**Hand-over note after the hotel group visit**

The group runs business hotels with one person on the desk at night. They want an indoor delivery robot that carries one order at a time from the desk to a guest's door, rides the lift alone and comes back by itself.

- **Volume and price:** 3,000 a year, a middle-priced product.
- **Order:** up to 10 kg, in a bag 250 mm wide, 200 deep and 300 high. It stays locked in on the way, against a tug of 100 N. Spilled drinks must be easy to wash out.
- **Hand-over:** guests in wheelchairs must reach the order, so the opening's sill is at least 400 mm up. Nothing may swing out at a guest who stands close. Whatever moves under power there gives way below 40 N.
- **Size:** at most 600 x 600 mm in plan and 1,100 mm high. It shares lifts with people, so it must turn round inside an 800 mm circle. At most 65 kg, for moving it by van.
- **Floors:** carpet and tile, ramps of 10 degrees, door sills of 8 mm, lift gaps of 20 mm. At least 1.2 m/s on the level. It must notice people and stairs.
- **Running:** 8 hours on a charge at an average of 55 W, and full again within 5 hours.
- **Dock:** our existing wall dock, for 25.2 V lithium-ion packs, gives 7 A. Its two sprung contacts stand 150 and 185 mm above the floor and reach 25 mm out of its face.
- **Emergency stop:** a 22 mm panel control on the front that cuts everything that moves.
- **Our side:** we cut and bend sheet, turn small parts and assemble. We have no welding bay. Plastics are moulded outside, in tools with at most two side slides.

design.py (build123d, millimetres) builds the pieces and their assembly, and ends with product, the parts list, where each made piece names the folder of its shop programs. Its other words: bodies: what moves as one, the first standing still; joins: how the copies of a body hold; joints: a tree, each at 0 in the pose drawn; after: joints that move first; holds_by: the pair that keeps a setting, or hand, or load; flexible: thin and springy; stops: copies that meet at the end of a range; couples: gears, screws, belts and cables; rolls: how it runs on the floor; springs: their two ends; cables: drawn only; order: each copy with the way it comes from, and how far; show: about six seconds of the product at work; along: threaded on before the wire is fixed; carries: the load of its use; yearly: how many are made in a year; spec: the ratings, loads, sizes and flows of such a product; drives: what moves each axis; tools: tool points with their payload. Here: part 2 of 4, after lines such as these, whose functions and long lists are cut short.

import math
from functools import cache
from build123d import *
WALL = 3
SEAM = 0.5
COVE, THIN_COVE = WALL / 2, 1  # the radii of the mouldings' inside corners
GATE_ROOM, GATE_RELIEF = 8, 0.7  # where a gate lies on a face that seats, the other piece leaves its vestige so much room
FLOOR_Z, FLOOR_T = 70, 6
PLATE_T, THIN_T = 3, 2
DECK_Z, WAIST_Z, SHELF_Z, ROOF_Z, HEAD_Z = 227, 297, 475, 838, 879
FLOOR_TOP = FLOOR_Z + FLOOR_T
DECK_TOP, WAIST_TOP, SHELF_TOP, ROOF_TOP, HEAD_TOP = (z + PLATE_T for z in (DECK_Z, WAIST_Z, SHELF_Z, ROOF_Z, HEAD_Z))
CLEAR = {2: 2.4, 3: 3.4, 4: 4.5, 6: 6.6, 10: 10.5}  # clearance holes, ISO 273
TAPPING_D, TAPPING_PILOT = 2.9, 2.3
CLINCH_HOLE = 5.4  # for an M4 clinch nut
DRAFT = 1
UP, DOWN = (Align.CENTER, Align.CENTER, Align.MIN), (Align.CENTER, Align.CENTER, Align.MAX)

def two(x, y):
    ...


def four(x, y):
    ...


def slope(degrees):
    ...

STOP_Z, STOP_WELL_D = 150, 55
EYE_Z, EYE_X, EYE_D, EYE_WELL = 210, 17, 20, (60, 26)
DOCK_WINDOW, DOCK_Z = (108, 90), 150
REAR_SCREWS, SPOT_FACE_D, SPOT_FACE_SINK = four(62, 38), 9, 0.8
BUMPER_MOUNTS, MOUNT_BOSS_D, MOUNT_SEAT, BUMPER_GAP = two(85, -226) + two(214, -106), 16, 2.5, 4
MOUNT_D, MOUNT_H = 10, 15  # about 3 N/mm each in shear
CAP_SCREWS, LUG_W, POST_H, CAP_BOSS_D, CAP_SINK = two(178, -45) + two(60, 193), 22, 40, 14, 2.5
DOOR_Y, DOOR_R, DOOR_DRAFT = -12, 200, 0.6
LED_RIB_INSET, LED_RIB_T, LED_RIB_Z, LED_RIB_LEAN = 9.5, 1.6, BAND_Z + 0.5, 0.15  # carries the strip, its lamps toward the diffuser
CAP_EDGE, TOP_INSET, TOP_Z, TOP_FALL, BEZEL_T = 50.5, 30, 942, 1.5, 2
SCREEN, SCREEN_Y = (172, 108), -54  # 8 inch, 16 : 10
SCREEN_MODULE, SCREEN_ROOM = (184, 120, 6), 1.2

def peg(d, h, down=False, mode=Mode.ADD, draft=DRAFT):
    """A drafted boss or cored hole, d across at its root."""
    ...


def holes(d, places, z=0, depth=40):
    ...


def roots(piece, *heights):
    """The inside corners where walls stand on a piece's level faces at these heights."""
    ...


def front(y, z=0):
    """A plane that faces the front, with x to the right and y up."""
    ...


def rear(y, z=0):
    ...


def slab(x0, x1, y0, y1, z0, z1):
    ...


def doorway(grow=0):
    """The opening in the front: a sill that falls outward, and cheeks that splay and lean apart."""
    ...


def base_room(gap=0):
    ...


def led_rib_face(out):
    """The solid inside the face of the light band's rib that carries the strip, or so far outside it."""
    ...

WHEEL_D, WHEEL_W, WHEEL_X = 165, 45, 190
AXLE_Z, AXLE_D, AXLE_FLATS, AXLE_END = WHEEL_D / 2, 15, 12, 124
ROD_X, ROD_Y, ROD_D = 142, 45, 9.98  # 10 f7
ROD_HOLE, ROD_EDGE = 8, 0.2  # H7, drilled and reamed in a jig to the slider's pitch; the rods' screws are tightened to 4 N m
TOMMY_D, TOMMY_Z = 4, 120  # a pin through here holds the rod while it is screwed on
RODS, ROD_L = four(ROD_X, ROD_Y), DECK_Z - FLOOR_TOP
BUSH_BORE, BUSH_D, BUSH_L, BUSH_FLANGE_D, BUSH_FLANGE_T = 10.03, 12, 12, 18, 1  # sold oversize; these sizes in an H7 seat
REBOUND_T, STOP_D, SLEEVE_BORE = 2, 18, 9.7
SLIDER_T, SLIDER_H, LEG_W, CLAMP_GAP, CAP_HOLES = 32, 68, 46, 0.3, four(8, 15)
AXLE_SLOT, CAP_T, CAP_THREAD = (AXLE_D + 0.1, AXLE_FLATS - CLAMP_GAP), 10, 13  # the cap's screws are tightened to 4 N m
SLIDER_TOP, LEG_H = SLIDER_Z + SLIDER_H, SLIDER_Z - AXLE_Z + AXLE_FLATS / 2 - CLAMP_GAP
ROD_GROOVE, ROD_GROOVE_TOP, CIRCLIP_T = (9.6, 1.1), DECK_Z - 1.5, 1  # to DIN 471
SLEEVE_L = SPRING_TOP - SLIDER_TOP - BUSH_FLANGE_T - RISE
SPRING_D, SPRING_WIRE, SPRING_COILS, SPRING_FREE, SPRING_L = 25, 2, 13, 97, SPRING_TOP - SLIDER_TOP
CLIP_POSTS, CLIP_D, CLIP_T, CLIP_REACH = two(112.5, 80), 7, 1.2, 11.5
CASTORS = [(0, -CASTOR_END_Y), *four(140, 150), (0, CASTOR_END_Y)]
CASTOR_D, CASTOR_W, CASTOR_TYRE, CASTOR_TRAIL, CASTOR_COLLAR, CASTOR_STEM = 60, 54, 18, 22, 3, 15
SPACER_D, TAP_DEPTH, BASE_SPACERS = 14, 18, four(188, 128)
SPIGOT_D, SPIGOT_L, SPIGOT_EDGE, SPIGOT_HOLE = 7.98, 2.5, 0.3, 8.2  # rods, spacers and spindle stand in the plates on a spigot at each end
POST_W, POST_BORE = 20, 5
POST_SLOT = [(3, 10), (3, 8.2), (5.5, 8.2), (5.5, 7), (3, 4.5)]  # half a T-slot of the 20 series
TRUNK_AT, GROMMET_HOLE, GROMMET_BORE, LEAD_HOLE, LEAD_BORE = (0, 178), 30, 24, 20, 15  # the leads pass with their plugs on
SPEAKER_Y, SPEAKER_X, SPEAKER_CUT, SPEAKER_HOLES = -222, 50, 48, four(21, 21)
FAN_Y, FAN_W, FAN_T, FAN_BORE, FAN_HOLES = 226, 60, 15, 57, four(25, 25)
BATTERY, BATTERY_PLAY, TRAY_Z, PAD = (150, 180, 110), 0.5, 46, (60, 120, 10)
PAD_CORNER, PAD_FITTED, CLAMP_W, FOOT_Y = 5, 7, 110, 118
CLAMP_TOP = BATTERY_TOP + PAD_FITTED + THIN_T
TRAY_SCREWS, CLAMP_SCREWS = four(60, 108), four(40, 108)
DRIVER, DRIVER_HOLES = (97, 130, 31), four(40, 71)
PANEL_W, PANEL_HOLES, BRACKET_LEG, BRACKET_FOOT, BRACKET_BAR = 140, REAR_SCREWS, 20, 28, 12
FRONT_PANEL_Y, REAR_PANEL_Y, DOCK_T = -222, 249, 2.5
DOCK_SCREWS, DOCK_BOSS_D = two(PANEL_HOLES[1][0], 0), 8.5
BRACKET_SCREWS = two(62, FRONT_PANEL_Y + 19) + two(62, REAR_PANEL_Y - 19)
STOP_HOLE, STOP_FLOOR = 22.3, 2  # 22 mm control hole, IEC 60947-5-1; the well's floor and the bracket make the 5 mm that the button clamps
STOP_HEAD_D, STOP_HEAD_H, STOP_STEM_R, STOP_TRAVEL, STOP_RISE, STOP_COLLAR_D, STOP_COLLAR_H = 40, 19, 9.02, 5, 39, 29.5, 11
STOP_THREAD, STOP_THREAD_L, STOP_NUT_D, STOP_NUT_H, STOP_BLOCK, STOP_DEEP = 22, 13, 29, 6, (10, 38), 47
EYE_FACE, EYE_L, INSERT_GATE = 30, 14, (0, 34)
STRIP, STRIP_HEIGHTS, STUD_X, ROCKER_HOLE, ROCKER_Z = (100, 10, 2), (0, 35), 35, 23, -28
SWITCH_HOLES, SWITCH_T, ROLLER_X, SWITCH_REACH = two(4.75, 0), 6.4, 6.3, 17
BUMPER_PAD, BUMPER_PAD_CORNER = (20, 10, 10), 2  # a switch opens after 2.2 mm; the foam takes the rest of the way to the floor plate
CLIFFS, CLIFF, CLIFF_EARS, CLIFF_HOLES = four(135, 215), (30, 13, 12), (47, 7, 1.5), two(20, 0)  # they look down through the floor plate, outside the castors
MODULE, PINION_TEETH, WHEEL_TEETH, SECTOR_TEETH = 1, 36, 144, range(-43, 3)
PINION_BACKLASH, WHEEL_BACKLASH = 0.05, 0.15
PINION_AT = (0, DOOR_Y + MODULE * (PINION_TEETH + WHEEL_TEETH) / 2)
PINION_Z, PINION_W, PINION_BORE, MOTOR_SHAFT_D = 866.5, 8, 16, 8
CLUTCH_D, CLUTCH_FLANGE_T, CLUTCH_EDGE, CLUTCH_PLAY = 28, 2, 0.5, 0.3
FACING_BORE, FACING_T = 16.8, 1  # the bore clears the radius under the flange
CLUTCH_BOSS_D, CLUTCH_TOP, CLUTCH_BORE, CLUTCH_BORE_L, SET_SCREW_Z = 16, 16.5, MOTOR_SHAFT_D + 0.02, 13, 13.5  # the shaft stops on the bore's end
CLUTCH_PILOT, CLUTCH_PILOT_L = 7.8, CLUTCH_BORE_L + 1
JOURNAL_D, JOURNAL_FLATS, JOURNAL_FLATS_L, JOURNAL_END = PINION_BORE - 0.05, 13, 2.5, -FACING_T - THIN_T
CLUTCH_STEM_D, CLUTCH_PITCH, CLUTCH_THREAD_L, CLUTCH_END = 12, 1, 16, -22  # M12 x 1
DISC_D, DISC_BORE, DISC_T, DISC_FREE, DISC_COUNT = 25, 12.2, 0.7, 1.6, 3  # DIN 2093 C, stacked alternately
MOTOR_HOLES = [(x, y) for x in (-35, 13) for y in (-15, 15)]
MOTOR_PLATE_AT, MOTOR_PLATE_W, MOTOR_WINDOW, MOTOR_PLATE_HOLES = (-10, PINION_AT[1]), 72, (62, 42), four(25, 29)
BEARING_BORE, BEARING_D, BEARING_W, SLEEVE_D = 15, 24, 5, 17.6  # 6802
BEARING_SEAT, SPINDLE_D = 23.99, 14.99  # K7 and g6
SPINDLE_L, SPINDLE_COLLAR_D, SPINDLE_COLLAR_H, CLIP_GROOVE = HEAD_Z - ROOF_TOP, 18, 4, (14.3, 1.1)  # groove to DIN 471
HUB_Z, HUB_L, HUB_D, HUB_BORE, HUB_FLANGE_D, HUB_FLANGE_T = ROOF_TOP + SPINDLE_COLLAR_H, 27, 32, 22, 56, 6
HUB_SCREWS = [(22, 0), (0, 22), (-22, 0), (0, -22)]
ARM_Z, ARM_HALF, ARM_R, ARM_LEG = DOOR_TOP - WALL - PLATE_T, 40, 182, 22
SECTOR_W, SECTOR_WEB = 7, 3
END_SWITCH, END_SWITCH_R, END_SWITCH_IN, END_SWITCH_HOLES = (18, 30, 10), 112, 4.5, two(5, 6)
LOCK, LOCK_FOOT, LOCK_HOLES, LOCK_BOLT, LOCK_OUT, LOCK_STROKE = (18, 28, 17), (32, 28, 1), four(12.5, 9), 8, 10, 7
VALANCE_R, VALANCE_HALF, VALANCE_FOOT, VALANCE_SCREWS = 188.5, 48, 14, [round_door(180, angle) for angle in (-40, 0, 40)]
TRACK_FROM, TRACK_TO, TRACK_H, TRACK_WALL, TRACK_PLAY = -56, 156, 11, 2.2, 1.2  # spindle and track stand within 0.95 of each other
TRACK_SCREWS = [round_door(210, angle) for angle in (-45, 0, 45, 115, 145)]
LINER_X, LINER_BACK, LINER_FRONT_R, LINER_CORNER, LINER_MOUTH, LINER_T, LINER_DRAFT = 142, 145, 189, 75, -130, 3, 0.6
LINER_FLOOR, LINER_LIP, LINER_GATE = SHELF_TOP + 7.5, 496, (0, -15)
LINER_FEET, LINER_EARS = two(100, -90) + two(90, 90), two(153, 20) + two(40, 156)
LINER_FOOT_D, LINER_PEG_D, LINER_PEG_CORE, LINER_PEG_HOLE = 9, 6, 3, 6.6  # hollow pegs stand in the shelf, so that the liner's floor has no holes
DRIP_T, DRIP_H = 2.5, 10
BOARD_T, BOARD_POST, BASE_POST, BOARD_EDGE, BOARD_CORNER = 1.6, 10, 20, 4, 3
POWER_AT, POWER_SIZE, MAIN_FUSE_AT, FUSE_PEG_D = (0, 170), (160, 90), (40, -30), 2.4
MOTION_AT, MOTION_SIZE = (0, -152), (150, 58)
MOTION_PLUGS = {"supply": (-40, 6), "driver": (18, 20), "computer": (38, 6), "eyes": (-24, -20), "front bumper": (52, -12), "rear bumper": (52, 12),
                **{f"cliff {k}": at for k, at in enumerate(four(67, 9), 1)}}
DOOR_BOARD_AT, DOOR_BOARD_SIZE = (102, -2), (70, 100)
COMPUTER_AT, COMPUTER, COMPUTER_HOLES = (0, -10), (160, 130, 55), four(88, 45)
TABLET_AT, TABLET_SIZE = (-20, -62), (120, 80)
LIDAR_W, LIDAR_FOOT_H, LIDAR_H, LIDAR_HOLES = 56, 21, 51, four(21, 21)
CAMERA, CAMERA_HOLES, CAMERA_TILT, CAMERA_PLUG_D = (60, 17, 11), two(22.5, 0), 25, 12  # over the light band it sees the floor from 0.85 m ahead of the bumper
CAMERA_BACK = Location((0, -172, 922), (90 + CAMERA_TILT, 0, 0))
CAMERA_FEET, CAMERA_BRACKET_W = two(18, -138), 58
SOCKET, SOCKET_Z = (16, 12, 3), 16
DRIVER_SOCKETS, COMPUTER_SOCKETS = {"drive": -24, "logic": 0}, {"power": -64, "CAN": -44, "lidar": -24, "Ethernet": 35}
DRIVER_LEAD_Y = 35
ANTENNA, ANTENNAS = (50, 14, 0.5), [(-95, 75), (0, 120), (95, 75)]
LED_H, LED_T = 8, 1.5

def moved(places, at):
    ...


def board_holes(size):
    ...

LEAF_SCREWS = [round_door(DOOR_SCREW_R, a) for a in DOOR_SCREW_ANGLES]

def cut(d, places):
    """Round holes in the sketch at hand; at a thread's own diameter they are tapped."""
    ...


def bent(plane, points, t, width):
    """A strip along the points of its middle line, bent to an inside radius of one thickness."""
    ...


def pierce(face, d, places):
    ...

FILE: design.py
def make_motor_plate():
    with BuildPart() as plate:
        with BuildSketch():
            RectangleRounded(MOTOR_PLATE_W, MOTOR_PLATE_W, 5)
            shaft = (PINION_AT[0] - MOTOR_PLATE_AT[0], 0)
            cut(CLUTCH_BOSS_D + 2, [shaft])
            cut(CLEAR[4], moved(MOTOR_HOLES, shaft))
            cut(CLEAR[4] + 1, MOTOR_PLATE_HOLES)  # wide, to set the mesh
        extrude(amount=PLATE_T)
    return plate.part


def make_camera_bracket():
    t, back = THIN_T, Plane(Pos(0, 0, -HEAD_TOP) * CAMERA_BACK).offset(-THIN_T / 2)
    _, top_y, top_z = back.origin + back.y_dir * CAMERA[1] / 2
    with BuildPart() as bracket:
        add(bent(Plane.YZ, [(CAMERA_FEET[0][1] + 8, t / 2), (top_y + (top_z - t / 2) * slope(CAMERA_TILT), t / 2), (top_y, top_z)], t, CAMERA_BRACKET_W))
        ends = bracket.edges().filter_by(GeomType.LINE).filter_by(lambda e: abs(e.length - t) < 0.01).sort_by(Axis.Y)
        fillet(ends[:2] + ends[-2:], 3)
        pierce(back, CLEAR[3], CAMERA_HOLES)
        pierce(back, CAMERA_PLUG_D, [(0, 0)])
        holes(CLEAR[3], CAMERA_FEET, 0, 3 * t)
    return bracket.part


def fan_out(r, half, inset=0):
    """A sector toward -y, its straight edges moved in by inset."""
    apex = inset / math.sin(math.radians(half))
    with BuildSketch() as sector:
        Polygon((0, -apex), (-2 * r * slope(half), -apex - 2 * r), (2 * r * slope(half), -apex - 2 * r), align=None)
        Circle(r, mode=Mode.INTERSECT)
    return sector.sketch


def make_door_arm():
    with BuildPart() as arm:
        with BuildSketch() as shape:
            add(fan_out(ARM_R, ARM_HALF))
            Circle(HUB_FLANGE_D / 2 + 4)
            add(fan_out(ARM_R - ARM_LEG, ARM_HALF, ARM_LEG) & Pos(0, -50) * Face.make_rect(400, 400).translate((0, -200)), mode=Mode.SUBTRACT)
            fillet(shape.vertices().filter_by_position(Axis.Y, -200, -10), 5)
            cut(HUB_D + 0.3, [(0, 0)])
            cut(CLEAR[4], HUB_SCREWS)
            cut(CLINCH_HOLE, moved(LEAF_SCREWS, (0, -DOOR_Y)))
        extrude(amount=PLATE_T)
    return arm.part


def make_battery_tray():
    t, top = THIN_T, FLOOR_Z - TRAY_Z
    x, y = (side / 2 + BATTERY_PLAY + t / 2 for side in BATTERY[:2])
    with BuildPart() as tray:
        add(bent(Plane.YZ, [(-FOOT_Y, top - t / 2), (-y, top - t / 2), (-y, t / 2), (y, t / 2), (y, top - t / 2), (FOOT_Y, top - t / 2)], t, 2 * x - 4 * t))
        add(bent(Plane.XZ, [(-x, top - 2), (-x, t / 2), (x, t / 2), (x, top - 2)], t, 2 * y - 8 * t))
        fillet(tray.edges().filter_by(Axis.Z).filter_by(lambda e: abs(e.center().Y) > FOOT_Y - 1), 5)
        holes(CLEAR[4], TRAY_SCREWS, top)
    return tray.part


def make_battery_clamp():
    t, y, top = THIN_T, BATTERY[1] / 2 + BATTERY_PLAY + THIN_T / 2, CLAMP_TOP - FLOOR_TOP
    with BuildPart() as clamp:
        add(bent(Plane.YZ, [(-FOOT_Y, t / 2), (-y, t / 2), (-y, top - t / 2), (y, top - t / 2), (y, t / 2), (FOOT_Y, t / 2)], t, CLAMP_W))
        fillet(clamp.edges().filter_by(Axis.Z).filter_by(lambda e: abs(e.center().Y) > FOOT_Y - 1), 5)
        holes(CLEAR[4], CLAMP_SCREWS)
        holes(CLINCH_HOLE, DRIVER_HOLES, top)
    return clamp.part


def panel_bracket(bar):
    """An H that stands between floor plate and lidar deck; bar: the height of its cross piece."""
    t, width, top = PLATE_T, 2 * PANEL_HOLES[1][0] + BRACKET_LEG, DECK_Z - FLOOR_TOP
    with BuildPart() as bracket:
        add(bent(Plane.YZ, [(BRACKET_FOOT, t / 2), (t / 2, t / 2), (t / 2, top - t / 2), (BRACKET_FOOT, top - t / 2)], t, width))
        with BuildSketch(Plane.XZ):
            with Locations((0, BRACKET_BAR - top / 2), (0, BRACKET_BAR + bar + top / 2)):
                RectangleRounded(width - 2 * BRACKET_LEG, top, 3)
        extrude(amount=-BRACKET_FOOT, mode=Mode.SUBTRACT)
        fillet(bracket.edges().filter_by(Axis.Z).group_by(Axis.Y)[-1], 3)
        pierce(front(0, DOCK_Z - FLOOR_TOP), CLINCH_HOLE, PANEL_HOLES)
        holes(CLINCH_HOLE, moved(BRACKET_SCREWS[:2], (0, -FRONT_PANEL_Y)), top / 2, top)
    return bracket.part


def make_front_bracket():
    with BuildPart() as bracket:
        add(panel_bracket(110))
        pierce(front(0, STOP_Z - FLOOR_TOP), STOP_HOLE, [(0, 0)])
        pierce(front(0, STOP_Z - FLOOR_TOP), GATE_ROOM, [INSERT_GATE])
    return bracket.part


def make_rear_bracket():
    with BuildPart() as bracket:
        add(panel_bracket(14))
        pierce(front(0, DOCK_Z - FLOOR_TOP), CLINCH_HOLE, DOCK_SCREWS)
    return bracket.part


def make_axle_cap():
    with BuildPart() as cap:
        with BuildSketch():
            RectangleRounded(SLIDER_T, LEG_W + 2, 3)
            cut(CLEAR[6], CAP_HOLES)
        extrude(amount=CAP_T)
    return cap.part


def make_contact_strip():
    with BuildPart() as strip:
        with BuildSketch():
            SlotOverall(*STRIP[:2])
            cut(3, two(STUD_X, 0))  # clinch studs
        extrude(amount=STRIP[2])
    return strip.part


def foam_pad(size, corner):
    with BuildPart() as pad:
        with BuildSketch():
            RectangleRounded(*size[:2], corner)
        extrude(amount=size[2])
    return pad.part


def make_battery_pad():
    return foam_pad(PAD, PAD_CORNER)


def make_bumper_pad():
    return foam_pad(BUMPER_PAD, BUMPER_PAD_CORNER)


def ring(bore, d, h):
    with BuildPart() as part:
        with BuildSketch():
            Circle(d / 2)
            Circle(bore / 2, mode=Mode.SUBTRACT)
        extrude(amount=h)
    return part.part


def make_rebound_washer():
    return ring(SLEEVE_BORE, STOP_D, REBOUND_T)


def make_bump_sleeve():
    return ring(SLEEVE_BORE, STOP_D, SLEEVE_L)


def make_spring():
    return ring(SPRING_D - 2 * SPRING_WIRE, SPRING_D, SPRING_L)


def make_slider():
    with BuildPart() as slider:
        Box(SLIDER_T, 2 * ROD_Y + SLIDER_T, SLIDER_H, align=UP)
        Box(SLIDER_T, LEG_W, LEG_H, align=DOWN)
        with Locations((0, 0, -LEG_H)):  # takes the axle by its flats
            Box(SLIDER_T, *AXLE_SLOT, align=UP, mode=Mode.SUBTRACT)
        holes(BUSH_D, [(0, -ROD_Y), (0, ROD_Y)], 0, 3 * SLIDER_H)
        chamfer(slider.edges().filter_by(GeomType.CIRCLE).filter_by(lambda e: e.radius < BUSH_D), BUSH_FLANGE_T)
        with Locations(*[(x, y, -LEG_H) for x, y in CAP_HOLES]):
            Cylinder(3, CAP_THREAD, align=UP, mode=Mode.SUBTRACT)
            Cylinder(2.5, CAP_THREAD + 4, align=UP, mode=Mode.SUBTRACT)
    return slider.part


def tapped_ends(low, high):
    """M6 in both ends of the piece at hand."""
    with Locations(Pos(0, 0, low), Location((0, 0, high), (180, 0, 0))):
        Cylinder(3, TAP_DEPTH, align=UP, mode=Mode.SUBTRACT)
        Cylinder(2.5, TAP_DEPTH + 4, align=UP, mode=Mode.SUBTRACT)


def round_post(d, length, edge=0.5):
    """length: from shoulder to shoulder."""
    with BuildPart() as post:
        Cylinder(d / 2, length, align=UP)
        chamfer(post.edges().filter_by(GeomType.CIRCLE), edge)
        with Locations((0, 0, length / 2)):
            Cylinder(SPIGOT_D / 2, length + 2 * SPIGOT_L)
        rims = post.edges().filter_by(GeomType.CIRCLE).sort_by(Axis.Z)
        chamfer([rims[0], rims[-1]], SPIGOT_EDGE)
        tapped_ends(-SPIGOT_L, length + SPIGOT_L)
    return post.part


def groove(z, d, width):
    """For a circlip, in the piece at hand."""
    with BuildSketch(Plane.XY.offset(z)) as section:
        Circle(d)
        Circle(d / 2, mode=Mode.SUBTRACT)
    extrude(section.sketch, amount=width, mode=Mode.SUBTRACT)


def make_guide_rod():
    with BuildPart() as rod:
        add(round_post(ROD_D, ROD_L, ROD_EDGE))
        groove(ROD_GROOVE_TOP - ROD_GROOVE[1] - FLOOR_TOP, *ROD_GROOVE)
        with Locations(Location((0, 0, TOMMY_Z), (90, 0, 0))):
            Cylinder(TOMMY_D / 2, 2 * ROD_D, mode=Mode.SUBTRACT)
    return rod.part


def make_base_spacer():
    return round_post(SPACER_D, ROD_L)


def make_waist_spacer():
    return round_post(SPACER_D, WAIST_Z - DECK_TOP)


def make_head_spacer():
    return round_post(SPACER_D, SPINDLE_L)


def post_outline():
    half = POST_W / 2
    side = [(half, half - 1), (half - 1, half), *POST_SLOT, *[(-x, y) for x, y in POST_SLOT[::-1]]]
    return [tuple(Vector(p).rotate(Axis.Z, 90 * k))[:2] for k in range(4) for p in side]


def profile_post(length):
    with BuildPart() as post:
        with BuildSketch():
            Polygon(*post_outline(), align=None)
            Circle(POST_BORE / 2, mode=Mode.SUBTRACT)
        extrude(amount=length)
        tapped_ends(0, length)
    return post.part


def make_bay_post():
    return profile_post(SHELF_Z - WAIST_TOP)


def make_post():
    return profile_post(ROOF_Z - SHELF_TOP)


def make_spindle():
    with BuildPart() as spindle:
        add(round_post(SPINDLE_D, SPINDLE_L))
        collar = Cylinder(SPINDLE_COLLAR_D / 2, SPINDLE_COLLAR_H, align=UP, mode=Mode.PRIVATE)
        add(collar.chamfer(0.5, None, [collar.edges().sort_by(Axis.Z)[0]]))
        groove(SPINDLE_COLLAR_H + HUB_L, *CLIP_GROOVE)
        tapped_ends(-SPIGOT_L, SPINDLE_L + SPIGOT_L)
    return spindle.part


def make_bearing_sleeve():
    with BuildPart() as sleeve:
        add(ring(BEARING_BORE + 0.2, SLEEVE_D, HUB_L - 2 * BEARING_W))
        chamfer(sleeve.edges().filter_by(GeomType.CIRCLE).sort_by(SortBy.RADIUS)[2:], 0.3)
    return sleeve.part


def make_door_hub():
    flange_z = ARM_Z - HUB_Z - HUB_FLANGE_T
    with BuildPart() as hub:
        Cylinder(HUB_D / 2, HUB_L, align=UP)
        with Locations((0, 0, flange_z)):
            Cylinder(HUB_FLANGE_D / 2, HUB_FLANGE_T, align=UP)
        Cylinder(HUB_BORE / 2, HUB_L, align=UP, mode=Mode.SUBTRACT)
        with Locations((0, 0, 0), (0, 0, HUB_L - BEARING_W)):
            Cylinder(BEARING_SEAT / 2, BEARING_W, align=UP, mode=Mode.SUBTRACT)
        rims = hub.edges().filter_by(GeomType.CIRCLE).group_by(Axis.Z)
        chamfer(rims[0] + rims[-1], 0.4)
        holes(4, HUB_SCREWS, flange_z)
    return hub.part


def teeth(count, backlash, which):
    """Involute teeth of 20 degrees as a run of lines and arcs; tooth 0 points along +x."""
    pitch = MODULE * count / 2
    base, root, tip = pitch * math.cos(math.radians(20)), pitch - 1.25 * MODULE, pitch + MODULE
    involute = lambda r: math.tan(math.acos(base / r)) - math.acos(base / r)
    half = lambda r: (math.pi * MODULE / 2 - backlash) / (2 * pitch) + involute(pitch) - involute(max(r, base))
    at = lambda r, k, side: Vector(r, 0).rotate(Axis.Z, 360 * k / count + side * math.degrees(half(r)))
    foot, edges = max(base, root), []
    for k in which:
        edges += [Edge.make_three_point_arc(*(at(r, k, side) for r in (foot, pitch, tip))) for side in (-1, 1)]
        edges += [Edge.make_line(at(tip, k, -1), at(tip, k, 1)), Edge.make_line(at(root, k, 1), at(root, k + 1, -1))]
        edges += [Edge.make_line(at(root, k, side), at(foot, k, side)) for side in (-1, 1) if foot > root]
    return Wire(edges)


def make_pinion():
    with BuildPart() as pinion:
        extrude(Face(teeth(PINION_TEETH, PINION_BACKLASH, range(PINION_TEETH))), amount=PINION_W, dir=(0, 0, 1))
        Cylinder(PINION_BORE / 2, PINION_W, align=UP, mode=Mode.SUBTRACT)
        chamfer(pinion.edges().filter_by(lambda e: e.is_closed), CLUTCH_EDGE)
    return pinion.part


def make_clutch_hub():
    """From the top: the boss for the motor's shaft, the flange, the pinion's journal with two flats for the plate, and the stem for springs and nuts."""
    flange_z = PINION_W + FACING_T
    with BuildPart() as hub:
        for d, low, high in ((CLUTCH_STEM_D, CLUTCH_END, JOURNAL_END), (JOURNAL_D, JOURNAL_END, flange_z), (CLUTCH_D, flange_z, flange_z + CLUTCH_FLANGE_T), (CLUTCH_BOSS_D, flange_z, CLUTCH_TOP)):
            with Locations((0, 0, low)):
                Cylinder(d / 2, high - low, align=UP)
        with Locations((0, 0, CLUTCH_TOP)):
            Cylinder(CLUTCH_BORE / 2, CLUTCH_BORE_L, align=DOWN, mode=Mode.SUBTRACT)
            Cylinder(CLUTCH_PILOT / 2, CLUTCH_PILOT_L, align=DOWN, mode=Mode.SUBTRACT)
        rims = hub.edges().filter_by(GeomType.CIRCLE).group_by(Axis.Z)
        chamfer([*rims[0], rims[1].sort_by(SortBy.RADIUS)[-1], *rims[-1]], CLUTCH_EDGE)
        with Locations((0, -JOURNAL_FLATS, JOURNAL_END), (0, JOURNAL_FLATS, JOURNAL_END)):
            Box(JOURNAL_D, JOURNAL_FLATS, JOURNAL_FLATS_L, align=UP, mode=Mode.SUBTRACT)
        with Locations(Location((0, 0, SET_SCREW_Z), (0, 90, 0))):
            Cylinder(1.5, CLUTCH_BOSS_D, align=UP, mode=Mode.SUBTRACT)
    return hub.part


def make_clutch_facing():
    return ring(FACING_BORE, CLUTCH_D, FACING_T)


def make_clutch_plate():
    """It turns with the hub, so that a slipping pinion cannot undo the nuts."""
    with BuildPart() as plate:
        with BuildSketch():
            Circle(CLUTCH_D / 2)
        extrude(amount=THIN_T)
        with BuildSketch():
            Circle((PINION_BORE + CLUTCH_PLAY) / 2)
            Rectangle(CLUTCH_D, JOURNAL_FLATS + CLUTCH_PLAY, mode=Mode.INTERSECT)
        extrude(amount=THIN_T, mode=Mode.SUBTRACT)
    return plate.part


def make_sector_gear():
    run = teeth(WHEEL_TEETH, WHEEL_BACKLASH, SECTOR_TEETH)
    rim_r = MODULE * (WHEEL_TEETH / 2 - 1.25) - 2.5
    with BuildPart() as sector:
        with BuildSketch() as shape:
            add(Face(Wire([*run.edges(), Edge.make_line(run @ 0, (0, 0)), Edge.make_line(run @ 1, (0, 0))])))
            Circle(HUB_FLANGE_D / 2 + 2)
        extrude(amount=SECTOR_W, dir=(0, 0, 1))
        with Locations((0, 0, SECTOR_W)):
            peg(2 * rim_r, SECTOR_W - SECTOR_WEB, down=True, mode=Mode.SUBTRACT)
        holes(HUB_D + 0.3, [(0, 0)])
        holes(CLEAR[4], [tuple(Vector(p).rotate(Axis.Z, -SECTOR_TURN))[:2] for p in HUB_SCREWS])
    return sector.part


SECTOR_TURN = 90 + 180 / WHEEL_TEETH  # a gap faces the pinion when the door is shut


def make_door_track():
    inner, outer, lean = DOOR_R - WALL - TRACK_PLAY, DOOR_R + TRACK_PLAY, 0.15
    with BuildPart() as track:
        with BuildSketch(Plane.XZ.rotated((0, 0, TRACK_FROM - 90))) as section:
            Polygon((inner - TRACK_WALL, 0), (outer + TRACK_WALL, 0), (outer + TRACK_WALL - lean, TRACK_H), (outer + lean, TRACK_H), (outer, WALL),
                    (inner, WALL), (inner - lean, TRACK_H), (inner - TRACK_WALL + lean, TRACK_H), align=None)
            fillet(section.vertices().group_by(Axis.Y)[1], COVE)
        revolve(axis=Axis.Z, revolution_arc=TRACK_TO - TRACK_FROM)
        lugs = [Vector(x, y - DOOR_Y) for x, y in TRACK_SCREWS]
        with BuildSketch():
            for lug in lugs:
                SlotCenterPoint(lug * 0.98, lug, 12)
            Circle(outer + 1, mode=Mode.SUBTRACT)
        extrude(amount=WALL)
        holes(CLEAR[4], [(lug.X, lug.Y) for lug in lugs])
        fillet(roots(track, WALL).filter_by(lambda edge: edge.geom_type == GeomType.CIRCLE and edge.radius > outer), THIN_COVE)
    return track.part


def make_valance():
    """Keeps fingers in the open doorway from the door's arm and gears."""
    r, top = VALANCE_R, ARM_Z - ROOF_TOP
    lean = top * slope(DRAFT)
    with BuildPart() as valance:
        with BuildSketch(Plane.XZ.rotated((0, 0, -90 - VALANCE_HALF))) as section:
            Polygon((r - VALANCE_FOOT, 0), (r, 0), (r - lean, top), (r - WALL + lean, top), (r - WALL, WALL), (r - VALANCE_FOOT, WALL), align=None)
            fillet(section.vertices().sort_by_distance((r - WALL, WALL))[0], COVE)
        revolve(axis=Axis.Z, revolution_arc=2 * VALANCE_HALF)
        holes(CLEAR[3], moved(VALANCE_SCREWS, (0, -DOOR_Y)))
    return valance.part


def liner_plan(grow):
    with BuildSketch() as plan:
        with Locations((0, DOOR_Y)):
            Circle(LINER_FRONT_R + grow)
        Rectangle(400, 300, align=(Align.CENTER, Align.MIN))
        with Locations((0, LINER_BACK + grow)):
            Rectangle(2 * (LINER_X + grow), 400, align=(Align.CENTER, Align.MAX), mode=Mode.INTERSECT)
        fillet(plan.vertices().group_by(Axis.Y)[-1], LINER_CORNER + grow)
        fillet(plan.vertices().filter_by_position(Axis.Y, -160, -100), 10 + grow)
    return plan.sketch


@cache
def liner_body(wall):
    """The room in the liner, or with a wall its outside."""
    with BuildPart() as body:
        with BuildSketch(Plane.XY.offset(ROOF_Z)):
            add(liner_plan(wall + (ROOF_Z - LINER_FLOOR) * slope(LINER_DRAFT)))
        extrude(amount=LINER_FLOOR - wall - ROOF_Z, taper=LINER_DRAFT)
        fillet(body.faces().sort_by(Axis.Z)[0].edges(), 3 + wall)
    return body.part


def liner_mouth():
    with BuildPart() as mouth:
        with BuildSketch(Plane((0, LINER_MOUTH, LINER_LIP))):
            Rectangle(500, 200, align=(Align.CENTER, Align.MAX))
        extrude(amount=400, taper=-LINER_DRAFT)
    return mouth.part


def make_liner():
    under, peg_end = LINER_FLOOR - LINER_T, SHELF_Z + 0.5
    with BuildPart() as liner:
        add(liner_body(LINER_T))
        with BuildSketch(Plane.XY.offset(ROOF_Z)):  # ears for the roof's screws
            for x, y in LINER_EARS:
                SlotCenterPoint((x, y - 4) if y > LINER_BACK else (x - math.copysign(4, x), y), (x, y), 8)
        extrude(amount=-12, taper=DRAFT)
        add(liner_body(0), mode=Mode.SUBTRACT)
        with Locations(*[(x, y, ROOF_Z) for x, y in LINER_EARS]):
            peg(TAPPING_PILOT, 9, down=True, mode=Mode.SUBTRACT, draft=0.6)
        add(liner_mouth(), mode=Mode.SUBTRACT)
        with BuildSketch(Plane.XY.offset(under)):  # ribs that stand on the shelf
            with Locations(LINER_GATE):
                Circle(2.5)
                with GridLocations(45, 0, 4, 1):
                    SlotOverall(290, 1.8, rotation=90)
        extrude(amount=SHELF_TOP - under, taper=DRAFT)
        with Locations(*[(x, y, under) for x, y in LINER_FEET]):
            peg(LINER_FOOT_D, under - SHELF_TOP, down=True)
            peg(LINER_PEG_D, under - peg_end, down=True)
        with Locations(*[(x, y, peg_end) for x, y in LINER_FEET]):
            peg(LINER_PEG_CORE, under - peg_end, mode=Mode.SUBTRACT)
    return liner.part


def drip_body(wall):
    with BuildPart() as body:
        with BuildSketch(Plane.XY.offset(DRIP_H)):
            add(liner_plan(-1 - wall))
        extrude(amount=wall - DRIP_H, taper=5)
        fillet(body.faces().sort_by(Axis.Z)[0].edges(), 4.5 - wall)
    return body.part


def make_drip_tray():
    with BuildPart() as tray:
        add(drip_body(0))
        add(drip_body(DRIP_T), mode=Mode.SUBTRACT)
    return tray.part

FRONT_PANEL, REAR_PANEL = front(FRONT_PANEL_Y, STOP_Z).location, rear(REAR_PANEL_Y, DOCK_Z).location
EYES = two(EYE_X, EYE_Z - STOP_Z)


def make_sensor_insert():
    eye_y, reach = EYE_Z - STOP_Z, 40
    with BuildPart() as insert:
        with BuildSketch():
            with Locations((0, 17)):
                RectangleRounded(PANEL_W, 128, 6)
        extrude(amount=WALL)
        with Locations((0, 0, WALL)):  # the well of the stop button
            peg(STOP_WELL_D + 5.5, reach, draft=0.6)
        with Locations((0, 0, WALL + reach)):
            peg(STOP_WELL_D, WALL + reach - STOP_FLOOR, down=True, mode=Mode.SUBTRACT, draft=0.6)
        for z, more, height, mode in ((WALL, 8, reach, Mode.ADD), (0, 3, EYE_FACE - WALL, Mode.SUBTRACT)):  # the hollow tower behind the eyes
            with BuildSketch(Plane((0, eye_y, z))):
                SlotOverall(EYE_WELL[0] + more, EYE_WELL[1] + more)
            extrude(amount=height, taper=DRAFT, mode=mode)
        with BuildSketch(Plane((0, eye_y, WALL + reach))):
            SlotOverall(EYE_WELL[0] + 3, EYE_WELL[1] + 3)
        extrude(amount=EYE_FACE - WALL - reach, taper=8, mode=Mode.SUBTRACT)
        with Locations((0, eye_y, EYE_FACE - WALL)):
            peg(7.5, EYE_L - WALL, down=True)
        fillet(roots(insert, STOP_FLOOR, WALL, EYE_FACE - WALL, EYE_FACE), COVE)
        with Locations((0, eye_y, EYE_FACE - EYE_L)):
            peg(TAPPING_PILOT, EYE_L - WALL, mode=Mode.SUBTRACT, draft=0.6)
        holes(EYE_D + 0.4, EYES, EYE_FACE, 10)
        holes(STOP_HOLE, [(0, 0)])
        holes(CLEAR[4], PANEL_HOLES)
        add(FRONT_PANEL.inverse() * base_room(SEAM), mode=Mode.INTERSECT)
    return insert.part


def make_dock_panel():
    w, h = DOCK_WINDOW
    with BuildPart() as panel:
        with BuildSketch():
            RectangleRounded(PANEL_W, h + 10, 6)
        extrude(amount=DOCK_T)
        with BuildSketch(Plane.XY.offset(DOCK_T)):  # a rim up to the cover's window
            RectangleRounded(w + 4.5, h + 4.5, 12)
        extrude(amount=10, taper=DRAFT)
        with BuildSketch(Plane.XY.offset(DOCK_T + 10)):
            RectangleRounded(w + 0.4, h + 0.4, 10)
        extrude(amount=-10, taper=DRAFT, mode=Mode.SUBTRACT)
        fillet(roots(panel, DOCK_T), THIN_COVE)
        holes(CLEAR[3], [at for z in STRIP_HEIGHTS for at in two(STUD_X, z)])
        holes(ROCKER_HOLE, [(0, ROCKER_Z)])
        add(REAR_PANEL.inverse() * base_room(SEAM), mode=Mode.INTERSECT)
        with Locations(*[(x, y, DOCK_T) for x, y in REAR_SCREWS]):  # the rear cover's screws draw it onto these bosses
            peg(DOCK_BOSS_D, 10)
        with Locations(*[(x, y, DOCK_T + 10) for x, y in REAR_SCREWS]):
            peg(CLEAR[4] + 0.3, DOCK_T + 10, down=True, mode=Mode.SUBTRACT, draft=0.6)
        add(REAR_PANEL.inverse() * base_room(0.05), mode=Mode.INTERSECT)
        holes(CLEAR[4], DOCK_SCREWS)
    return panel.part


def bare_board(size):
    with BuildPart() as board:
        with BuildSketch():
            RectangleRounded(*size, BOARD_CORNER)
            cut(3.2, board_holes(size))
        extrude(amount=BOARD_T)
    return board.part


def make_power_board():
    with BuildPart() as board:
        add(bare_board(POWER_SIZE))
        holes(FUSE_PEG_D, [MAIN_FUSE_AT])
    return board.part


def make_motion_board():
    return bare_board(MOTION_SIZE)


def make_door_board():
    return bare_board(DOOR_BOARD_SIZE)




def turned(*points):
    with BuildPart() as part:
        with BuildSketch(Plane.XZ):
            Polygon(*points, align=None)
        revolve(axis=Axis.Z)
    return part.part


def hexagon(flats, z, h, mode=Mode.ADD):
    with BuildSketch(Plane.XY.offset(z)) as shape:
        RegularPolygon(flats / 2, 6, major_radius=False)
    extrude(shape.sketch, amount=h, mode=mode)


@cache
def button_screw(d, length):
    """ISO 7380."""
    head, high, key = {3: (5.7, 1.65, 2), 4: (7.6, 2.2, 2.5), 6: (10.5, 3.3, 4)}[d]
    with BuildPart() as screw:
        add(turned((0, -length), (0.4 * d, -length), (d / 2, 0.12 * d - length), (d / 2, 0), (head / 2, 0), (head / 2, 0.15 * high), (0.42 * head, 0.55 * high), (0.23 * head, high), (0, high)))
        hexagon(key, high, -0.6 * high, Mode.SUBTRACT)
    return screw.part


@cache
def pan_screw(d, length, point):
    """Cross recess; point is the length of its tapered tip."""
    head, high = 1.9 * d, 0.8 * d
    with BuildPart() as screw:
        add(turned((0, -length), (0.2 * d, -length), (d / 2, point - length), (d / 2, 0), (head / 2, 0), (head / 2, high / 2), (0.33 * head, high), (0, high)))
        with Locations(Location((0, 0, high), 0), Location((0, 0, high), 90)):
            Box(0.9 * d, 0.2 * d, high, mode=Mode.SUBTRACT)
    return screw.part


def nut(d, flats, high):
    with BuildPart() as part:
        hexagon(flats, 0, high)
        Cylinder(d / 2, high, align=UP, mode=Mode.SUBTRACT)
    return part.part


def make_clinch_nut():
    return turned((2, -0.9), (CLINCH_HOLE / 2, -0.9), (CLINCH_HOLE / 2, 0), (3.95, 0), (3.95, 2), (2, 2))


@cache
def standoff(d, length):
    """Hexagonal, with a stud below and a tapped hole above."""
    flats, stud = {3: (5.5, 6), 4: (7, 8)}[d]
    with BuildPart() as part:
        hexagon(flats, 0, length)
        Cylinder(d / 2, stud, align=DOWN)
        with Locations((0, 0, length)):
            Cylinder(d / 2, min(length - 2, 10), align=DOWN, mode=Mode.SUBTRACT)
    return part.part


def make_set_screw():
    with BuildPart() as screw:
        Cylinder(1.5, 4, align=DOWN)
        hexagon(1.5, 0, -2, Mode.SUBTRACT)
    return screw.part


def make_disc_spring():
    """Its outer edge is below, and its middle on z = 0."""
    half = DISC_FREE / 2
    with BuildPart() as disc:
        with BuildSketch(Plane.XZ) as section:
            Polygon((DISC_D / 2, -half), (DISC_D / 2, DISC_T - half), (DISC_BORE / 2, half), (DISC_BORE / 2, half - DISC_T), align=None)
            fillet(section.vertices(), 0.12 * DISC_T)
        revolve(axis=Axis.Z)
    return disc.part


def make_stud():
    return turned((0, 0), (1.5, 0), (1.5, 11.6), (1.15, 12), (0, 12))


def circlip(groove_d, r, lug_r, eye_d):
    """DIN 471, sprung into its groove."""
    with BuildPart() as clip:
        with BuildSketch():
            with Locations((0, 0.5)):
                Circle(r)
            with Locations(*two(lug_r + 0.5, -r)):
                Circle(lug_r)
                Circle(eye_d / 2, mode=Mode.SUBTRACT)
            Circle(groove_d / 2, mode=Mode.SUBTRACT)
            Rectangle(1.4, 12, align=(Align.CENTER, Align.MAX), mode=Mode.SUBTRACT)
        extrude(amount=CIRCLIP_T)
    return clip.part


def make_bush():
    r, bore, end = BUSH_D / 2, BUSH_BORE / 2, BUSH_FLANGE_T - BUSH_L
    return turned((bore, 0.4), (bore + 0.6, BUSH_FLANGE_T), (BUSH_FLANGE_D / 2, BUSH_FLANGE_T), (BUSH_FLANGE_D / 2, 0), (r, 0), (r, end + 0.6), (r - 0.2, end), (bore, end))


def make_grommet():
    hole, bore, lip = GROMMET_HOLE / 2, GROMMET_BORE / 2, 2
    rim = hole + lip
    return turned((bore, -lip), (rim, -lip), (rim, 0), (hole, 0), (hole, PLATE_T), (rim, PLATE_T), (rim, PLATE_T + lip), (bore, PLATE_T + lip))


def make_lead_grommet():
    """It hangs from the plate's top."""
    d, lip = LEAD_HOLE + 5, 2
    with BuildPart() as grommet:
        with Locations((0, 0, 0), (0, 0, -PLATE_T - lip)):
            Cylinder(d / 2, lip, align=UP)
        fillet(grommet.edges(), 0.4 * lip)
        Cylinder(LEAD_HOLE / 2, PLATE_T, align=DOWN)
        holes(LEAD_BORE, [(0, 0)])
        fillet(grommet.edges().filter_by(GeomType.CIRCLE).filter_by(lambda e: abs(e.radius - LEAD_BORE / 2) < 0.01), 0.2 * lip)
    return grommet.part


def make_p_clip():
    r, bend, end = (CLIP_D + CLIP_T) / 2, 1 + CLIP_T / 2, CLIP_REACH + 5
    axis, upper = r + CLIP_T / 2, 1.5 * CLIP_T + 0.2
    fall = math.degrees(math.asin((axis - upper - bend) / (r + bend)))
    knee = (r + bend) * math.cos(math.radians(fall))
    with BuildPart() as clip:
        with BuildLine(Plane.XZ) as path:
            Line((end, CLIP_T / 2), (0, CLIP_T / 2))
            CenterArc((0, axis), r, -90, -270 - fall)
            CenterArc((knee, upper + bend), bend, 180 - fall, 90 + fall)
            Line((knee, upper), (end, upper))
        with BuildSketch(Plane((end, 0, CLIP_T / 2), x_dir=(0, 1, 0), z_dir=(-1, 0, 0))):
            Rectangle(10, CLIP_T)
        sweep(path=path.line)
        holes(4.4, [(CLIP_REACH, 0)])
        fillet(clip.edges().filter_by(Axis.Z).group_by(Axis.X)[-1], 4)
    return clip.part


RING_T, BARREL_D, SLEEVE_END = 0.75, 3.3, 15


def make_ring_terminal():
    with BuildPart() as terminal:
        with BuildSketch():
            Circle(2.85)
            Rectangle(4.8, 2.8, align=(Align.MIN, Align.CENTER))
            Circle(1.6, mode=Mode.SUBTRACT)
        extrude(amount=RING_T)
        with Locations(Location((4.2, 0, BARREL_D / 2), (0, 90, 0))):
            add(ring(BARREL_D - 2 * RING_T, BARREL_D, 4.8))
    return terminal.part


def make_terminal_sleeve():
    with BuildPart() as sleeve:
        with Locations(Location((SLEEVE_END - 10, 0, BARREL_D / 2), (0, 90, 0))):
            add(ring(BARREL_D + 0.06, 4.3, 10))
    return sleeve.part


def mount_plates(d):
    with BuildPart() as plates:
        Cylinder(d / 2, 1.5, align=UP)
        Cylinder(2, 10, align=DOWN)
        with Locations((0, 0, MOUNT_H)):
            Cylinder(d / 2, 1.5, align=DOWN)
            Cylinder(3.5, 5, align=DOWN)
            Cylinder(2, 4, align=DOWN, mode=Mode.SUBTRACT)
    return plates.part


def mount_rubber(d):
    return turned((0, 1.5), (d / 2, 1.5), (d / 2, MOUNT_H - 1.5), (3.5, MOUNT_H - 1.5), (3.5, MOUNT_H - 5), (0, MOUNT_H - 5))


def make_castor_stem():
    with BuildPart() as stem:
        Cylinder(5, CASTOR_STEM, align=UP)
        hexagon(16, 0, -CASTOR_COLLAR)
        Cylinder(4, CASTOR_COLLAR + 27, align=DOWN)
    return stem.part


CASTOR_AXLE = Location((CASTOR_TRAIL, 0, CASTOR_D / 2 - FLOOR_Z), (90, 0, 0))


def make_castor_hood():
    gap = CASTOR_W - 2 * CASTOR_TYRE - 1
    with BuildPart() as hood:
        with BuildSketch(Plane(CASTOR_AXLE)):
            Circle(CASTOR_D / 2 + 3)
            Rectangle(3 * CASTOR_D, 3 * CASTOR_D, rotation=35, align=(Align.CENTER, Align.MAX), mode=Mode.SUBTRACT)
            Rectangle(3 * CASTOR_D, 3 * CASTOR_D, align=(Align.CENTER, Align.MAX), mode=Mode.SUBTRACT)  # open below the axle, so that a sill meets the treads
        extrude(amount=CASTOR_W / 2 - 0.5, both=True)
        with Locations((0, 0, -CASTOR_COLLAR - 0.1)):
            Cylinder(gap / 2 + 1.5, CASTOR_D / 2, align=DOWN)
        with Locations(CASTOR_AXLE):
            Cylinder(0.3 * CASTOR_D, gap)
            with Locations((0, 0, -gap / 2 - 15), (0, 0, gap / 2 + 15)):
                Cylinder(CASTOR_D / 2 + 1, 30, mode=Mode.SUBTRACT)
            Cylinder(3.05, CASTOR_W, mode=Mode.SUBTRACT)
        Cylinder(4.05, CASTOR_COLLAR + 27.2, align=DOWN, mode=Mode.SUBTRACT)
    return hood.part


def make_castor_wheels():
    with BuildPart() as wheels:
        with Locations((0, 0, (CASTOR_W - CASTOR_TYRE) / 2), (0, 0, (CASTOR_TYRE - CASTOR_W) / 2)):
            Cylinder(CASTOR_D / 2, CASTOR_TYRE)
        fillet(wheels.edges().filter_by(GeomType.CIRCLE), 2.5)
        with Locations((0, 0, CASTOR_W / 2), (0, 0, -CASTOR_W / 2)):
            Cylinder(0.36 * CASTOR_D, 3, mode=Mode.SUBTRACT)
        Cylinder(3, CASTOR_W)
    return wheels.part


# The hub motor lies along z, its inner side toward -z.
RIM_R, MAGNET_R, STATOR_R, HUB_HALF = 68, 62, 57.5, 21


def make_motor_axle():
    end, shoulder = AXLE_END - WHEEL_X, ROD_X + SLIDER_T / 2 - WHEEL_X
    with BuildPart() as axle:
        add(turned((3.6, end), (AXLE_D / 2, end), (AXLE_D / 2, shoulder), (10, shoulder), (10, -HUB_HALF - 2), (AXLE_D / 2, -HUB_HALF - 2), (AXLE_D / 2, 17), (0, 17), (0, end + 2), (3.6, end + 2)))
        with Locations((0, AXLE_FLATS, shoulder), (0, -AXLE_FLATS, shoulder)):
            Box(20, AXLE_FLATS, 40, align=DOWN, mode=Mode.SUBTRACT)
    return axle.part


def make_motor_stator():
    with BuildPart() as stator:
        add(turned((AXLE_D / 2, -7), (12, -7), (12, -2), (34, -2), (34, -12), (STATOR_R, -12), (STATOR_R, 12), (34, 12), (34, 2), (12, 2), (12, 7), (AXLE_D / 2, 7)))
        with PolarLocations(STATOR_R, 18):
            Box(30, 3, 24, mode=Mode.SUBTRACT)
    return stator.part


def make_motor_encoder():
    return ring(46, 68, 1.6)


def make_motor_bearing():
    return ring(AXLE_D, 31.9, 9)  # 6002


def make_motor_magnets():
    with BuildPart() as magnets:
        add(ring(2 * STATOR_R + 1.5, 2 * MAGNET_R, 24))
        with PolarLocations(STATOR_R, 20):
            Box(6, 2, 48, mode=Mode.SUBTRACT)
    return magnets.part


def make_motor_rotor():
    return turned((0, HUB_HALF), (26, HUB_HALF), (32, HUB_HALF - 2), (RIM_R - 6, HUB_HALF - 2), (RIM_R - 6, HUB_HALF), (RIM_R, HUB_HALF), (RIM_R, 3 - HUB_HALF), (MAGNET_R, 3 - HUB_HALF),
                  (MAGNET_R, HUB_HALF - 5), (20, HUB_HALF - 5), (20, 8), (16, 8), (16, 17.5), (0, 17.5))


def make_motor_cover():
    return turned((11, -HUB_HALF), (RIM_R, -HUB_HALF), (RIM_R, 3 - HUB_HALF), (20, 3 - HUB_HALF), (20, -8), (16, -8), (16, -17.2), (11, -17.2))


def make_motor_seal():
    return ring(AXLE_D - 0.8, 22, 3)  # the lip as moulded, which the axle spreads


def make_motor_tyre():
    with BuildPart() as tyre:
        with BuildSketch(Plane.XZ) as section:
            with Locations((RIM_R, 0)):
                Rectangle(WHEEL_D / 2 - RIM_R, WHEEL_W, align=(Align.MIN, Align.CENTER))
            fillet(section.vertices().group_by(Axis.X)[-1], 7)
            with Locations((WHEEL_D / 2, -7), (WHEEL_D / 2, 7)):
                Rectangle(4, 2.5, mode=Mode.SUBTRACT)
        revolve(axis=Axis.Z)
    return tyre.part


GEARBOX, GEARBOX_END, MOTOR_CAN = (58, 40, 33), 18, (31.5, 52)


def make_door_gearbox():
    with BuildPart() as box:
        with Locations((GEARBOX_END - GEARBOX[0] / 2, 0)):
            Box(*GEARBOX, align=DOWN)
        fillet(box.edges().filter_by(Axis.Z), 3)
        Cylinder(6.5, 1, align=UP)
        Cylinder(MOTOR_SHAFT_D / 2 + 0.05, 2 * GEARBOX[2], mode=Mode.SUBTRACT)
        holes(4, MOTOR_HOLES, 0, 12)
    return box.part


def make_door_motor():
    with BuildPart() as motor:
        with Locations(Location((GEARBOX_END - GEARBOX[0], 0, -GEARBOX[2] / 2), (0, -90, 0))):
            Cylinder(MOTOR_CAN[0] / 2, MOTOR_CAN[1], align=UP)
            Cylinder(13, MOTOR_CAN[1] + 8, align=UP)  # encoder
    return motor.part


def make_door_motor_shaft():
    with BuildPart() as shaft:
        with Locations((0, 0, 15)):
            Cylinder(MOTOR_SHAFT_D / 2, 15 + GEARBOX[2], align=DOWN)
        with Locations((MOTOR_SHAFT_D - 1, 0, 15)):
            Box(MOTOR_SHAFT_D, MOTOR_SHAFT_D, 12, align=DOWN, mode=Mode.SUBTRACT)
    return shaft.part


def make_lock_body():
    with BuildPart() as body:
        Box(*LOCK, align=UP)
        Box(*LOCK_FOOT, align=UP)
        holes(CLEAR[3], LOCK_HOLES)
        with BuildSketch(front(-LOCK[1] / 2, LOCK[2] / 2)):
            Rectangle(LOCK_BOLT + 0.2, LOCK_BOLT + 0.2)
        extrude(amount=-LOCK_OUT - 2 * LOCK_STROKE, mode=Mode.SUBTRACT)
    return body.part


def make_lock_bolt():
    with BuildPart() as bolt:
        with BuildSketch(front(-LOCK[1] / 2 - LOCK_OUT, LOCK[2] / 2)):
            Rectangle(LOCK_BOLT, LOCK_BOLT)
        extrude(amount=-2 * LOCK_OUT - LOCK_STROKE)
        chamfer(bolt.faces().sort_by(Axis.Y)[0].edges(), 0.5)
    return bolt.part


def make_stop_body():
    with BuildPart() as body:
        Cylinder(STOP_COLLAR_D / 2, STOP_COLLAR_H, align=UP)
        fillet(body.edges().group_by(Axis.Z)[-1], 1.2)
        Cylinder(STOP_THREAD / 2, STOP_THREAD_L, align=DOWN)
        with Locations((0, 0, STOP_COLLAR_H)):
            Cylinder(STOP_STEM_R + 0.15, 2 * STOP_TRAVEL + 2, mode=Mode.SUBTRACT)
    return body.part


def make_stop_head():
    arrow_r = 0.19 * STOP_HEAD_D
    with BuildPart() as head:
        with Locations((0, 0, STOP_RISE)):
            Cylinder(STOP_HEAD_D / 2, STOP_HEAD_H, align=DOWN)
        fillet(head.edges().group_by(Axis.Z)[-1], STOP_HEAD_H / 2)
        fillet(head.edges().group_by(Axis.Z)[0], 1.5)
        with Locations((0, 0, STOP_COLLAR_H - 0.8)):
            Cylinder(STOP_STEM_R, STOP_RISE - STOP_COLLAR_H - 2, align=UP)
        with BuildSketch(Plane.XY.offset(STOP_RISE)):  # arrows that show the way to turn
            for a in (0, 120, 240):
                SlotArc(CenterArc((0, 0), arrow_r, a, 60), 0.035 * STOP_HEAD_D)
                with Locations(Rot(0, 0, a) * Pos(arrow_r, 0) * Rot(0, 0, 30)):
                    RegularPolygon(0.07 * STOP_HEAD_D, 3)
        extrude(amount=-0.7, mode=Mode.SUBTRACT)
    return head.part


def make_stop_nut():
    with BuildPart() as ring_nut:
        with Locations((0, 0, -STOP_FLOOR)):
            Cylinder(STOP_NUT_D / 2, STOP_NUT_H, align=DOWN)
            with PolarLocations(STOP_NUT_D / 2, 12):
                Cylinder(0.05 * STOP_NUT_D, STOP_NUT_H, align=DOWN, mode=Mode.SUBTRACT)
            Cylinder(STOP_THREAD / 2, STOP_NUT_H, align=DOWN, mode=Mode.SUBTRACT)
    return ring_nut.part


def make_stop_contacts():
    (w, length), screw_d = STOP_BLOCK, 5.5
    with BuildPart() as contacts:
        with Locations((0, 0, -STOP_THREAD_L)):
            Box(STOP_COLLAR_D, STOP_COLLAR_D, 6, align=DOWN)
        fillet(contacts.edges().filter_by(Axis.Z), 2)
        with Locations(*on(two(w / 2, 0), -STOP_DEEP)):
            Box(w - 0.3, length, STOP_DEEP - STOP_THREAD_L - 6, align=UP)
        with Locations(*on(four(w / 2, length / 2), 8 - STOP_DEEP)):  # the wires go in here
            Box(4.5, 12, 4.5, mode=Mode.SUBTRACT)
        with Locations(*on(four(w / 2, length / 2 - 5), 1 - STOP_DEEP)):  # sunk terminal screws
            with Locations((0, 0, -1)):
                Cylinder(screw_d / 2 + 0.5, 6, mode=Mode.SUBTRACT)
            Cylinder(screw_d / 2, 2.4, align=UP)
            Box(screw_d, 1, 1.6, mode=Mode.SUBTRACT)
    return contacts.part


def make_push_button():
    return turned((0, -33), (5, -33), (5, -26), (7, -26), (7, -15), (8, -15), (8, 0), (9, 0), (9, 1.2), (8.2, 2), (6.1, 2), (6.1, 1.5), (6, 1.5), (6, 2.3), (0, 2.3))


def make_service_port():
    with BuildPart() as port:
        add(turned((0, -18), (8, -18), (8, 0), (9.5, 0), (9.5, 2), (0, 2)))
        with BuildSketch(Plane.XY.offset(2)):
            SlotOverall(8.4, 2.6)  # USB-C
        extrude(amount=-7, mode=Mode.SUBTRACT)
    return port.part


def make_main_switch():
    r = ROCKER_HOLE / 2 - 0.15
    with BuildPart() as switch:
        add(turned((0, -17), (r, -17), (r, 0), (13, 0), (13, 1.2), (12, 2.2), (0, 2.2)))
        with Locations(*[(x, 0, -DOCK_T - 0.1) for x in (-r, r)]):  # sprung wings
            Box(1.4, 5, 6, align=DOWN)
        with Locations(Location((0, 0, 1), (10, 0, 0))):
            Cylinder(9.5, 3)
        with Locations((0, -3.5, -17), (0, 3.5, -17)):
            Box(6.3, 0.8, 8, align=DOWN)
    return switch.part


def make_bumper_switch():
    with BuildPart() as switch:
        with Locations((0, 2.2)):
            Box(19.8, 10.2, SWITCH_T, align=UP)
        holes(2.35, SWITCH_HOLES)
        with Locations(*[(x, -6, SWITCH_T / 2) for x in (-8, 0.8, 8)]):
            Box(0.5, 6.4, 2.8)
        with Locations(Location((-8.6, 7.6, SWITCH_T / 2), 12.5)):  # lever and roller
            Box(16, 0.4, 3.6, align=(Align.MIN, Align.CENTER, Align.CENTER))
            with Locations((16, 3.4)):
                Cylinder(2.4, 3)
                Box(2, 3.5, 3.6, align=(Align.CENTER, Align.MAX, Align.CENTER))
    return switch.part


def make_end_switch():
    with BuildPart() as switch:
        Box(*END_SWITCH, align=UP)
        holes(3.2, END_SWITCH_HOLES)
        holes(6.4, END_SWITCH_HOLES, END_SWITCH[2], 6)
    return switch.part


def make_battery():
    with BuildPart() as pack:
        Box(*BATTERY, align=UP)
        fillet(pack.edges(), 4)
    return pack.part


def sockets(face, places):
    """Keyed shrouds on a face of the unit at hand."""
    w, h, proud = SOCKET
    with BuildSketch(face) as shrouds:
        with Locations(*places):
            Rectangle(w, h)
            Rectangle(w - 2, h - 2, mode=Mode.SUBTRACT)
            with Locations((0, h / 2 - 1)):
                Rectangle(3, 1.6)
    extrude(shrouds.sketch, amount=proud)


def finned_box(size, flange, pattern, ahead, behind):
    """A cased unit with a finned top, on a flange with M4 clearance holes. ahead, behind: the x of its sockets."""
    with BuildPart() as unit:
        Box(*size, align=UP)
        Box(*flange, THIN_T, align=UP)
        holes(CLEAR[4], pattern)
        with Locations((0, 0, size[2])):
            with GridLocations(10, 0, int(size[0] / 10) - 1, 1):
                Box(6, size[1], 10, mode=Mode.SUBTRACT)
        sockets(front(-size[1] / 2, SOCKET_Z), [(x, 0) for x in ahead])
        sockets(rear(size[1] / 2, SOCKET_Z), [(-x, 0) for x in behind])
    return unit.part


def make_servo_driver():
    with BuildPart() as driver:
        add(finned_box(DRIVER, (DRIVER[0], DRIVER[1] + 24), DRIVER_HOLES, [MOTION_PLUGS["driver"][0]], DRIVER_SOCKETS.values()))
        for side in (-1, 1):  # for the motors
            sockets(Plane((side * DRIVER[0] / 2, DRIVER_LEAD_Y, SOCKET_Z), x_dir=(0, side, 0), z_dir=(side, 0, 0)), [(0, 0)])
    return driver.part


def make_computer():
    return finned_box(COMPUTER, (COMPUTER[0] + 30, COMPUTER[1] - 20), COMPUTER_HOLES, (-SPEAKER_X, SPEAKER_X), COMPUTER_SOCKETS.values())


def make_touchscreen():
    with BuildPart() as screen:
        with Locations((0, SCREEN_Y)):
            Box(*SCREEN, BEZEL_T, align=UP)
            Box(*SCREEN_MODULE, align=DOWN)
    return screen.part


def make_screen_computer():
    with BuildPart() as board:
        add(bare_board(TABLET_SIZE))
        with Locations((0, 0, BOARD_T)):
            Box(40, 40, 10, align=UP)  # heat sink
            with Locations(*[(x, TABLET_SIZE[1] / 2 - 8) for x in (-40, -20, 20, 40)], (0, 8 - TABLET_SIZE[1] / 2), (TABLET_SIZE[0] / 2 - 8, 0)):
                Box(16, 16, 13, align=UP)  # sockets
        with Locations((0, 0, BOARD_T + 10)):
            with GridLocations(5, 0, 7, 1):
                Box(3, 40, 14, mode=Mode.SUBTRACT)
    return board.part


def make_lidar():
    with BuildPart() as lidar:
        Box(LIDAR_W, LIDAR_W, LIDAR_FOOT_H, align=UP)
        fillet(lidar.edges().filter_by(Axis.Z), 5)
        Cylinder(LIDAR_W / 2 - 1, LIDAR_H, align=UP)
        fillet(lidar.edges().sort_by(Axis.Z)[-1], 4)
        holes(3, LIDAR_HOLES, 0, 12)
        sockets(rear(LIDAR_W / 2, LIDAR_FOOT_H / 2), [(0, 0)])
    return lidar.part


def make_depth_camera():
    """It looks along z from its back."""
    with BuildPart() as camera:
        Box(*CAMERA, align=UP)
        fillet(camera.edges().filter_by(Axis.Z), 4)
        holes(7, two(20, 0) + two(6, 0), CAMERA[2], 2)
        holes(3, CAMERA_HOLES, 0, 12)
        with BuildSketch():
            SlotOverall(8.4, 2.6)  # USB-C
        extrude(amount=6, mode=Mode.SUBTRACT)
    return camera.part


def make_cliff_sensor():
    with BuildPart() as sensor:
        with BuildSketch():
            SlotOverall(*CLIFF_EARS[:2])
            Rectangle(*CLIFF[:2])
            cut(3.2, CLIFF_HOLES)
        extrude(amount=CLIFF_EARS[2])
        Box(*CLIFF, align=DOWN)
        holes(9, two(9, 0), -CLIFF[2], 2)
        sockets(Plane.XY.offset(CLIFF_EARS[2]), [(0, 0)])
    return sensor.part


def make_ultrasonic_pair():
    with BuildPart() as sensor:
        with BuildSketch():
            SlotOverall(2 * EYE_X + EYE_D + 4, EYE_D + 4)
        extrude(amount=-WALL)
        with Locations(*two(EYE_X, 0)):
            Cylinder(EYE_D / 2, EYE_L + 1, align=UP)
        holes(TAPPING_D + 0.3, [(0, 0)])
    return sensor.part


def make_speaker():
    with BuildPart() as speaker:
        with BuildSketch():
            RectangleRounded(52, 52, 5)
            cut(3.4, SPEAKER_HOLES)
            Circle(23, mode=Mode.SUBTRACT)
        extrude(amount=1)
        add(turned((0, -32), (20, -32), (20, -18), (13, -18), (23.5, -2), (23.5, 2.5), (20, 2.5), (7, -7), (0, -4)))
    return speaker.part


def make_fan():
    with BuildPart() as fan:
        with BuildSketch():
            RectangleRounded(FAN_W, FAN_W, 4)
            cut(4.3, FAN_HOLES)
            cut(FAN_BORE, [(0, 0)])
        extrude(amount=FAN_T)
        Cylinder(14.5, FAN_T - 1, align=UP)
        with PolarLocations(21, 3):  # struts
            Box(16, 3, 2.4, align=UP)
        with PolarLocations(20.5, 7):
            with Locations(Location((0, 0, 8.5), (40, 0, 0))):
                Box(14, 13, 0.8)
    return fan.part


def make_led_strip():
    with BuildPart() as strip:
        add(led_rib_face(LED_T))
        add(led_rib_face(0), mode=Mode.SUBTRACT)
        add(slab(-300, 300, -300, 0, LED_RIB_Z, LED_RIB_Z + LED_H), mode=Mode.INTERSECT)
        add(doorway(-8), mode=Mode.INTERSECT)
    return strip.part


def make_antenna():
    with BuildPart() as antenna:
        Box(*ANTENNA, align=DOWN)
    return antenna.part


# Places


def on(places, z):
    return [Pos(x, y, z) for x, y in places]


def under(places, z):
    return [Location((x, y, z), (180, 0, 0)) for x, y in places]


def upon(face, places, z=0):
    return [face * Pos(x, y, z) for x, y in places]


FLIP = Rot(180, 0, 0)
SIDES = (-1, 1)
WHEELS = [Plane((side * WHEEL_X, 0, AXLE_Z), x_dir=(0, side, 0), z_dir=(side, 0, 0)).location for side in SIDES]
SLIDERS = [(side * ROD_X, 0) for side in SIDES]
SLIDER_BORES = [(x, y) for x, _ in SLIDERS for y in (-ROD_Y, ROD_Y)]
CAP_Z = AXLE_Z - AXLE_FLATS / 2 - CAP_T
CLIP_Z = FLOOR_TOP + POST_H
CLIPS = [Location((x - side * CLIP_REACH, y, CLIP_Z), 90 - 90 * side) for side, (x, y) in zip(SIDES, CLIP_POSTS)]
SWIVELS = [Location((x, y, FLOOR_Z), 90) for x, y in CASTORS]
MOUNTS = BUMPER_MOUNTS + [(-x, -y) for x, y in BUMPER_MOUNTS]
STOP_SEAT, DOCK_FACE = FRONT_PANEL * Pos(0, 0, STOP_FLOOR), REAR_PANEL * Pos(0, 0, DOCK_T)
EYES_SEAT = FRONT_PANEL * Pos(0, EYE_Z - STOP_Z, EYE_FACE - EYE_L)
STUDS = [at for z in STRIP_HEIGHTS for at in two(STUD_X, z)]
TERMINALS = [p * FLIP * Rot(0, 0, 90) for p in upon(REAR_PANEL, STUDS[::2], -2.4)]
